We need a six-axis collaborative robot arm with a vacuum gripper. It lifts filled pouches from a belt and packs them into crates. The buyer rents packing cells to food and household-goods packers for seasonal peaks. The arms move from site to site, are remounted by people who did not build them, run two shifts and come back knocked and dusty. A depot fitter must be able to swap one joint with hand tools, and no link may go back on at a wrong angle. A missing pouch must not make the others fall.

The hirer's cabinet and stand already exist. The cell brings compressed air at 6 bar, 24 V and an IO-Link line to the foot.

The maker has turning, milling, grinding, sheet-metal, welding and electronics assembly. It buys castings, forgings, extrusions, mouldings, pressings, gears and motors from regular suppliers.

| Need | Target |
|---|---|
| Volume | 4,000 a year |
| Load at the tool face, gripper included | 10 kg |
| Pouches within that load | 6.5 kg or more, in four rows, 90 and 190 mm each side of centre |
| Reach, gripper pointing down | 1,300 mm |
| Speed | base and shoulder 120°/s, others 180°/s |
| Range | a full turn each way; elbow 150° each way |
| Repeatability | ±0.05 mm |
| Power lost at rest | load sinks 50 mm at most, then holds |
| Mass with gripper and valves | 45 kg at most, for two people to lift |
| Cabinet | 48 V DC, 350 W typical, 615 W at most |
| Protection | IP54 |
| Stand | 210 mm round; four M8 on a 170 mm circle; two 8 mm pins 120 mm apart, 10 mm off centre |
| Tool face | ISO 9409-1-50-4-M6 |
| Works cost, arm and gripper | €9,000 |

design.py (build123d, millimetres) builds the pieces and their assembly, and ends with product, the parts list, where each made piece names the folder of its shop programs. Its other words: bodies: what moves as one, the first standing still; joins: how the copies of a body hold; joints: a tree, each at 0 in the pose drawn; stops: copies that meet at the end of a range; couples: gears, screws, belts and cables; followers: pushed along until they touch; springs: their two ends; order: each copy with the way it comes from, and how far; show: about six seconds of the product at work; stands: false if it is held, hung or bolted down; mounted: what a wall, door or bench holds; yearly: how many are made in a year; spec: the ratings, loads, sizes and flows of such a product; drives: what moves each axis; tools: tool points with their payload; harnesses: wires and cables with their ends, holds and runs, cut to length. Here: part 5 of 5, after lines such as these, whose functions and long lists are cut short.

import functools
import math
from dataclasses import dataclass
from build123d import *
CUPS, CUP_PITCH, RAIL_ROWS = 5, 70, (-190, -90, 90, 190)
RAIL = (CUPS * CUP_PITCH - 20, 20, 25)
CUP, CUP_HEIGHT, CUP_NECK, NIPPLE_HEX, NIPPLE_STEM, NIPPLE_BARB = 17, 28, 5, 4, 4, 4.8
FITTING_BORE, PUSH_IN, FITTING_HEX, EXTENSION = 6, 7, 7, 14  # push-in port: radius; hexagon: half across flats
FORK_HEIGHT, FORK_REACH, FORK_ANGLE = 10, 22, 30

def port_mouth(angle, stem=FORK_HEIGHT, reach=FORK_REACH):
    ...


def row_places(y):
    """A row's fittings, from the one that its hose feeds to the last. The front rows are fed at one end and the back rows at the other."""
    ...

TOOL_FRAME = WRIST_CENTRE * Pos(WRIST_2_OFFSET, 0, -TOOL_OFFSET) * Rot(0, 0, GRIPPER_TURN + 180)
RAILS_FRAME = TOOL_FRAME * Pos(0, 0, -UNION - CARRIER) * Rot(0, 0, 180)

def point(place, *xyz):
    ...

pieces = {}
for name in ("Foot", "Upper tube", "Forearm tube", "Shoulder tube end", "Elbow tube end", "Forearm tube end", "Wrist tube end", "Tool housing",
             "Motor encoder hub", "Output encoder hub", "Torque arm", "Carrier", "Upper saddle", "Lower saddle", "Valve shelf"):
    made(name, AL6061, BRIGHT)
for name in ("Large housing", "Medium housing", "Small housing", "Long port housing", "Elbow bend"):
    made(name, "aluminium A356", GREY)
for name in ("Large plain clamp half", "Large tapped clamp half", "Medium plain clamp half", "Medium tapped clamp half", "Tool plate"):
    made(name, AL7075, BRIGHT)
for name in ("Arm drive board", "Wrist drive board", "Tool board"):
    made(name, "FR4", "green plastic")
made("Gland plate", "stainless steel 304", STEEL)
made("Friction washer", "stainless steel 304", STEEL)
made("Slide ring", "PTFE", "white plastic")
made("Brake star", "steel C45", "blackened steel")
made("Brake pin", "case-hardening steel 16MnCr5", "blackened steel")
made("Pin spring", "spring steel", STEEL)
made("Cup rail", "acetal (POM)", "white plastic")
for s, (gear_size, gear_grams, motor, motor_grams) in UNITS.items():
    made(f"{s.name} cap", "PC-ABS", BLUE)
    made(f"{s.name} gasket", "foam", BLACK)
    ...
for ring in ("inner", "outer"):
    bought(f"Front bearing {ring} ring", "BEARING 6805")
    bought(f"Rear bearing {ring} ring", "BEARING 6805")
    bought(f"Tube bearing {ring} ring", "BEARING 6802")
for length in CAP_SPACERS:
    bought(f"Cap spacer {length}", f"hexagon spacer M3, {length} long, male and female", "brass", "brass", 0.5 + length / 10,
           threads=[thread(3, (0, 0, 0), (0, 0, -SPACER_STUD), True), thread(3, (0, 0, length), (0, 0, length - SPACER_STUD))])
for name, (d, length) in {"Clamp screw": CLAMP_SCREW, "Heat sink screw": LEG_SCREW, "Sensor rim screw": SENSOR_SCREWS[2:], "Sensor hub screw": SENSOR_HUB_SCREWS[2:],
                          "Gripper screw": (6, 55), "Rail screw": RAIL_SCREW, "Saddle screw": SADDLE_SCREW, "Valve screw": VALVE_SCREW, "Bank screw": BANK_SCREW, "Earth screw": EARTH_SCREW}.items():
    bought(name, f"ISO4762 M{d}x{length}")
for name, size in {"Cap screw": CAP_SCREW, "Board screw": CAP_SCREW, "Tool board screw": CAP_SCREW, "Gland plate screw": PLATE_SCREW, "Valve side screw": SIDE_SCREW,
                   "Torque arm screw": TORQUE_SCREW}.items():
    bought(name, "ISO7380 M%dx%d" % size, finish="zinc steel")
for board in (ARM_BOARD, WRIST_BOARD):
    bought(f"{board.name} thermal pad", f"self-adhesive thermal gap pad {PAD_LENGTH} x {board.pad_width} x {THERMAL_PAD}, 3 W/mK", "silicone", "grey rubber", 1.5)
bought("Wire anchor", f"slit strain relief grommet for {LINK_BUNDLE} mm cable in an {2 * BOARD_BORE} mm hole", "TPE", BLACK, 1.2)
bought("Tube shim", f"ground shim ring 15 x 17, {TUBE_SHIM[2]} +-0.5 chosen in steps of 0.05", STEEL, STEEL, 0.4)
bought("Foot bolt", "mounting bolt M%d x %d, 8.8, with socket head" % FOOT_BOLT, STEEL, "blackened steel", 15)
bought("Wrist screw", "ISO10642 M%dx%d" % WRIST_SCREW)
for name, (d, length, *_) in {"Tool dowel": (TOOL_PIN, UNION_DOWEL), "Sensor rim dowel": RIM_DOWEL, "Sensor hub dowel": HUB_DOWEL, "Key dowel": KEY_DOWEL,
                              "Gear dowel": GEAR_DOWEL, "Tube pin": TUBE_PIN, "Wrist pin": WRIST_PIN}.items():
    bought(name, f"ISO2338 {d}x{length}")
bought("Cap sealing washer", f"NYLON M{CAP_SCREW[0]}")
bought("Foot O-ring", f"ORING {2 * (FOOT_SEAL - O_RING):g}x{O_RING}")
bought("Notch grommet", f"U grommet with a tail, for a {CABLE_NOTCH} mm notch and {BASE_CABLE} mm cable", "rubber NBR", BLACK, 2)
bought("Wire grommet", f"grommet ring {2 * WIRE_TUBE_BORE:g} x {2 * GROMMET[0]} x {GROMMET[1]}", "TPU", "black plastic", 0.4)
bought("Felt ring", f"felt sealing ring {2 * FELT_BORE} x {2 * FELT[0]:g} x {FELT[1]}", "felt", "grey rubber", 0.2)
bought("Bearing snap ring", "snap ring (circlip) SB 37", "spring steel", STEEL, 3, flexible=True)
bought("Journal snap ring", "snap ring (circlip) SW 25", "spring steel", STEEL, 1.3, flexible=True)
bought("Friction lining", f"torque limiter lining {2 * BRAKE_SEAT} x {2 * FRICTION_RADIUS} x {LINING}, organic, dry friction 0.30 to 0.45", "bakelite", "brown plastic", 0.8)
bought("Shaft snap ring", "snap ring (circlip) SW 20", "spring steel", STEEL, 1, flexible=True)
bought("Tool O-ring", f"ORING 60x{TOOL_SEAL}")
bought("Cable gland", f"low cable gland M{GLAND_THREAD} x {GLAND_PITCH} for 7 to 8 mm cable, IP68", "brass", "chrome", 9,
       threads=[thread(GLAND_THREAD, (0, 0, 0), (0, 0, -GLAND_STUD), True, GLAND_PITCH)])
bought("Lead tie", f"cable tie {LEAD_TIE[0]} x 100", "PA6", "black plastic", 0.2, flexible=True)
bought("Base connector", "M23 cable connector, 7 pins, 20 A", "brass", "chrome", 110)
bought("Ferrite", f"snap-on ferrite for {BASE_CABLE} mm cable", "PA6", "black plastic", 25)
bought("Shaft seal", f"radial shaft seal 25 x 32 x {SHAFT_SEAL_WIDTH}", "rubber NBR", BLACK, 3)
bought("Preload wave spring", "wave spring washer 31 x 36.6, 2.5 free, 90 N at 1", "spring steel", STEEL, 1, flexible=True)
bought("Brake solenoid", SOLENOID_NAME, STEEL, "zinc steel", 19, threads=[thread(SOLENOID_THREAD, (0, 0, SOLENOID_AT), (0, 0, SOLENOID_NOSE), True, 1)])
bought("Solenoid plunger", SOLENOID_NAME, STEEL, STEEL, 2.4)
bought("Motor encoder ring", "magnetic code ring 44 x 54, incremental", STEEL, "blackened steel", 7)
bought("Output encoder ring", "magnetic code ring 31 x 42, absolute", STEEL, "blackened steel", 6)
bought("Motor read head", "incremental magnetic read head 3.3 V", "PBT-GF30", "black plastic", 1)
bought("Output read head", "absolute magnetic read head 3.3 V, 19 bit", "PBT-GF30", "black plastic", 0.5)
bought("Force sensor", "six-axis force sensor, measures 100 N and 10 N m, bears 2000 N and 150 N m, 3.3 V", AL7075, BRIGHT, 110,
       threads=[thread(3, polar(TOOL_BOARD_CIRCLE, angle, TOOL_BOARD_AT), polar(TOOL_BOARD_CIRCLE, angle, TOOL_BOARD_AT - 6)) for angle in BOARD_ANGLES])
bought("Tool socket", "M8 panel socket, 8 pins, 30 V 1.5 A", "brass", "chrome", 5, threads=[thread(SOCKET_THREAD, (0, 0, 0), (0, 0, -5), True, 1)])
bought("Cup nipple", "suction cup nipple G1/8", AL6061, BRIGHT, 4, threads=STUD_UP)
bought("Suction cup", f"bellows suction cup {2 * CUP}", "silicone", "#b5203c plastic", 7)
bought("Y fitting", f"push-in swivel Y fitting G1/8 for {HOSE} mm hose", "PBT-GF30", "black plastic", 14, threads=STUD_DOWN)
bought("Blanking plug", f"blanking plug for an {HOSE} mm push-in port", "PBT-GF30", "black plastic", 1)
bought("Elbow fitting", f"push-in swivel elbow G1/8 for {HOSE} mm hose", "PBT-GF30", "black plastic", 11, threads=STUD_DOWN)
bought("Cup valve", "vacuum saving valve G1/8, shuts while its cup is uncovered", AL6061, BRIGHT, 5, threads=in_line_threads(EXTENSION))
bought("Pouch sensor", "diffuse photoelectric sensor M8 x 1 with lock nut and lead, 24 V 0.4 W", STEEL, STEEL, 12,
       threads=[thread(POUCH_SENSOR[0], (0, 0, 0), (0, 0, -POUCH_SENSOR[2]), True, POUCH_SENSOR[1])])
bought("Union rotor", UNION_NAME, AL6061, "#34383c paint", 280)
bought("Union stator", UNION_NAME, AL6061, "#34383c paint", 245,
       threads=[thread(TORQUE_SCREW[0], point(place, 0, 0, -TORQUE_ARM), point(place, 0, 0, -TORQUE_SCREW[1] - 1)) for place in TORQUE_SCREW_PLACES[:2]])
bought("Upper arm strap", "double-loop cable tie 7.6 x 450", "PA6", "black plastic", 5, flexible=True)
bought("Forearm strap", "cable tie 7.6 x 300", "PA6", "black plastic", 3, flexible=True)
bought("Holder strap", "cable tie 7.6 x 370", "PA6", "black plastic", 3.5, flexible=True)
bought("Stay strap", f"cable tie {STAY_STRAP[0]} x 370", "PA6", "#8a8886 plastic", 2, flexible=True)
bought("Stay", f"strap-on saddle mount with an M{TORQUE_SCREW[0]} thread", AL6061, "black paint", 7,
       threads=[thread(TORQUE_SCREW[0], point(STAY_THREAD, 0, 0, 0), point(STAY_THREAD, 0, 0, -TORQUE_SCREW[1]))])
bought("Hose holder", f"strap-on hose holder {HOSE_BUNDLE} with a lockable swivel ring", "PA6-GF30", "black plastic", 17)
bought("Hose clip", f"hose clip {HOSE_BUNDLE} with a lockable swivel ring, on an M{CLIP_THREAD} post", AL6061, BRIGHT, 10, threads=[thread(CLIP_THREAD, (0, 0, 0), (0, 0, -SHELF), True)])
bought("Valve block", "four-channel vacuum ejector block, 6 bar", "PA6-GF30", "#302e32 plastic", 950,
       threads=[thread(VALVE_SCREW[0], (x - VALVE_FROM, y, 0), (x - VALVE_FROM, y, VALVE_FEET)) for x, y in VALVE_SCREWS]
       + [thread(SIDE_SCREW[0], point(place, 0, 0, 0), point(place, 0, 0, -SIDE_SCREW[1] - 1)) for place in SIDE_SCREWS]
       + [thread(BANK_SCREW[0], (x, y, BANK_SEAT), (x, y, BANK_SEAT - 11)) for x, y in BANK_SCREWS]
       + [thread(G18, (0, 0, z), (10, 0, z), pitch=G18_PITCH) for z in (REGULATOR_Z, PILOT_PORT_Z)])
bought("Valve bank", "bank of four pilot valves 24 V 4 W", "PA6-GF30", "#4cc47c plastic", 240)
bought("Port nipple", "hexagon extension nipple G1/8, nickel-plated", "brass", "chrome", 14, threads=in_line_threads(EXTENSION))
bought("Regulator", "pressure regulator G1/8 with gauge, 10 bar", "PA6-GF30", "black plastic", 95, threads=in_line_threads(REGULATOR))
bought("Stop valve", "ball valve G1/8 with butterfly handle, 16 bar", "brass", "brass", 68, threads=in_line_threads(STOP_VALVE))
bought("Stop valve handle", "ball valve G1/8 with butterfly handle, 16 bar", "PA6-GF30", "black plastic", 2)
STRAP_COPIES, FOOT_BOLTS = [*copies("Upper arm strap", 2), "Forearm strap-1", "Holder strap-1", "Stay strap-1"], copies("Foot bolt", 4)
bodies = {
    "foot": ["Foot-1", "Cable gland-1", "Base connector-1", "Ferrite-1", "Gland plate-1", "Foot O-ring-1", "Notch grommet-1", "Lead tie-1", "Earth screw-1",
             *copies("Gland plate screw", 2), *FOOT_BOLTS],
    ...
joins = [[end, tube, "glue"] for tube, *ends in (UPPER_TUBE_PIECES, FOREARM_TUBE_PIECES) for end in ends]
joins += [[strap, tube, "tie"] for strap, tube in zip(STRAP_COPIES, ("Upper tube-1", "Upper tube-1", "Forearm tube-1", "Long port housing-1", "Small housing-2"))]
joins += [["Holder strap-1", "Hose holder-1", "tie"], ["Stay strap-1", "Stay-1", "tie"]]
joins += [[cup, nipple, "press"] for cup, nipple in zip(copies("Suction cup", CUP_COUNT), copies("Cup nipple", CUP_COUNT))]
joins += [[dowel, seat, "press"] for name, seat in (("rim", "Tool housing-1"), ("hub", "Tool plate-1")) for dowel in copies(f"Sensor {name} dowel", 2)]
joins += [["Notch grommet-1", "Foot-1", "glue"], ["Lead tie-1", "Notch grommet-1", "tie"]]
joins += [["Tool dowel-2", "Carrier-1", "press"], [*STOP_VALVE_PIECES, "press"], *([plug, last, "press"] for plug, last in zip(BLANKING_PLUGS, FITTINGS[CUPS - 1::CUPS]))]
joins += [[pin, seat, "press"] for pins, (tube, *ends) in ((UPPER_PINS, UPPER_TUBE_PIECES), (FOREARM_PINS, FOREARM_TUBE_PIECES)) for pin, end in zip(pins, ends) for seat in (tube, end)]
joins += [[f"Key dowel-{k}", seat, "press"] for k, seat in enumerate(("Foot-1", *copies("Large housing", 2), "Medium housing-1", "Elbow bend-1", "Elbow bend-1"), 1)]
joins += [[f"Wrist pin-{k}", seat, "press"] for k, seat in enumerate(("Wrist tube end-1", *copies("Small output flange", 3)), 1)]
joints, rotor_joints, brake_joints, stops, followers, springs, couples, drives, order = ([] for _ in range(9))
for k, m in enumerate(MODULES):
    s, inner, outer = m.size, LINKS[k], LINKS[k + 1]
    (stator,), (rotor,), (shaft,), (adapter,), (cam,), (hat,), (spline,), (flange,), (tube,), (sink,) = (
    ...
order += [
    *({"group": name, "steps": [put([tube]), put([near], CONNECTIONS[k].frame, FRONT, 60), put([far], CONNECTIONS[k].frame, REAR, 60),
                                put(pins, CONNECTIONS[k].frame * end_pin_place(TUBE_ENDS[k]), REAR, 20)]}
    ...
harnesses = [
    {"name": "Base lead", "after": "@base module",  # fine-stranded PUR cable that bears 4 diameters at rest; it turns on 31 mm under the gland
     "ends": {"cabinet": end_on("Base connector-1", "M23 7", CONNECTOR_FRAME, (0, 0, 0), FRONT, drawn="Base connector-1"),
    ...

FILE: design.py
product = {
    "name": "Six-axis collaborative robot arm with vacuum gripper",
    "yearly": 4000,
    "pieces": pieces,
    "bodies": bodies,
    "joins": joins,
    "joints": joints + rotor_joints + brake_joints,
    "stops": stops,
    "followers": followers,
    "springs": springs,
    "couples": couples,
    "drives": drives,
    # The rating is the flange's and includes the 2.6 kg of gripper and rotary union. That leaves 7.4 kg for pouches, which with the valves ask 278 N m of the shoulder at full reach.
    "tools": [{"on": "Tool plate-1", "at": point(TOOL_FRAME, 0, 0, 0), "payload_kg": 10}],
    "harnesses": harnesses,
    "order": order,
    "show": [
        {"move": {"shoulder": -10, "elbow": -50, "wrist 1": 60}, "seconds": 1},
        {"move": {"base": 180, "shoulder": 15, "elbow": -50, "wrist 1": -10, "wrist 2": -60, "wrist 3": 90}, "seconds": 1.6},
        {"move": {"shoulder": 30, "elbow": -25, "wrist 1": -5, "wrist 2": 0, "wrist 3": 180}, "seconds": 1},
        {"move": {"base": -180, "shoulder": -5, "elbow": -25, "wrist 1": -60, "wrist 2": -45, "wrist 3": -180}, "seconds": 3},
        {"move": {"base": 0, "shoulder": 0, "elbow": 0, "wrist 1": 0, "wrist 2": 0, "wrist 3": 0}, "seconds": 1.6},
    ],
    "stands": False,
    "mounted": ["Foot-1", *FOOT_BOLTS],
    "spec": {"grams": 33500 + 4600,  # the arm, and an estimate for gripper and valve block
             "volts": 48, "watts": 350, "ip": 54, "mates": [["Foot-1", "PCD 170"], ["Tool plate-1", "PCD 50"]],
             "loads": [{"on": "Carrier-1", "newtons": 100, "way": [0, 0, -1]}],
             "flows": [{"of": "air", "bar": 0.6, "bore": 4, "open": {},  # below the room's pressure; each row from the cup that its hose feeds
                        "in": point(RAILS_FRAME * row_places(y)[0], 0, 0, 3 - EXTENSION - RAIL[2] - NIPPLE_HEX - CUP_HEIGHT),
                        "out": point(RAILS_FRAME * row_places(y)[0] * port_mouth(-FORK_ANGLE), 0, 0, -3)} for y in RAIL_ROWS]},
}
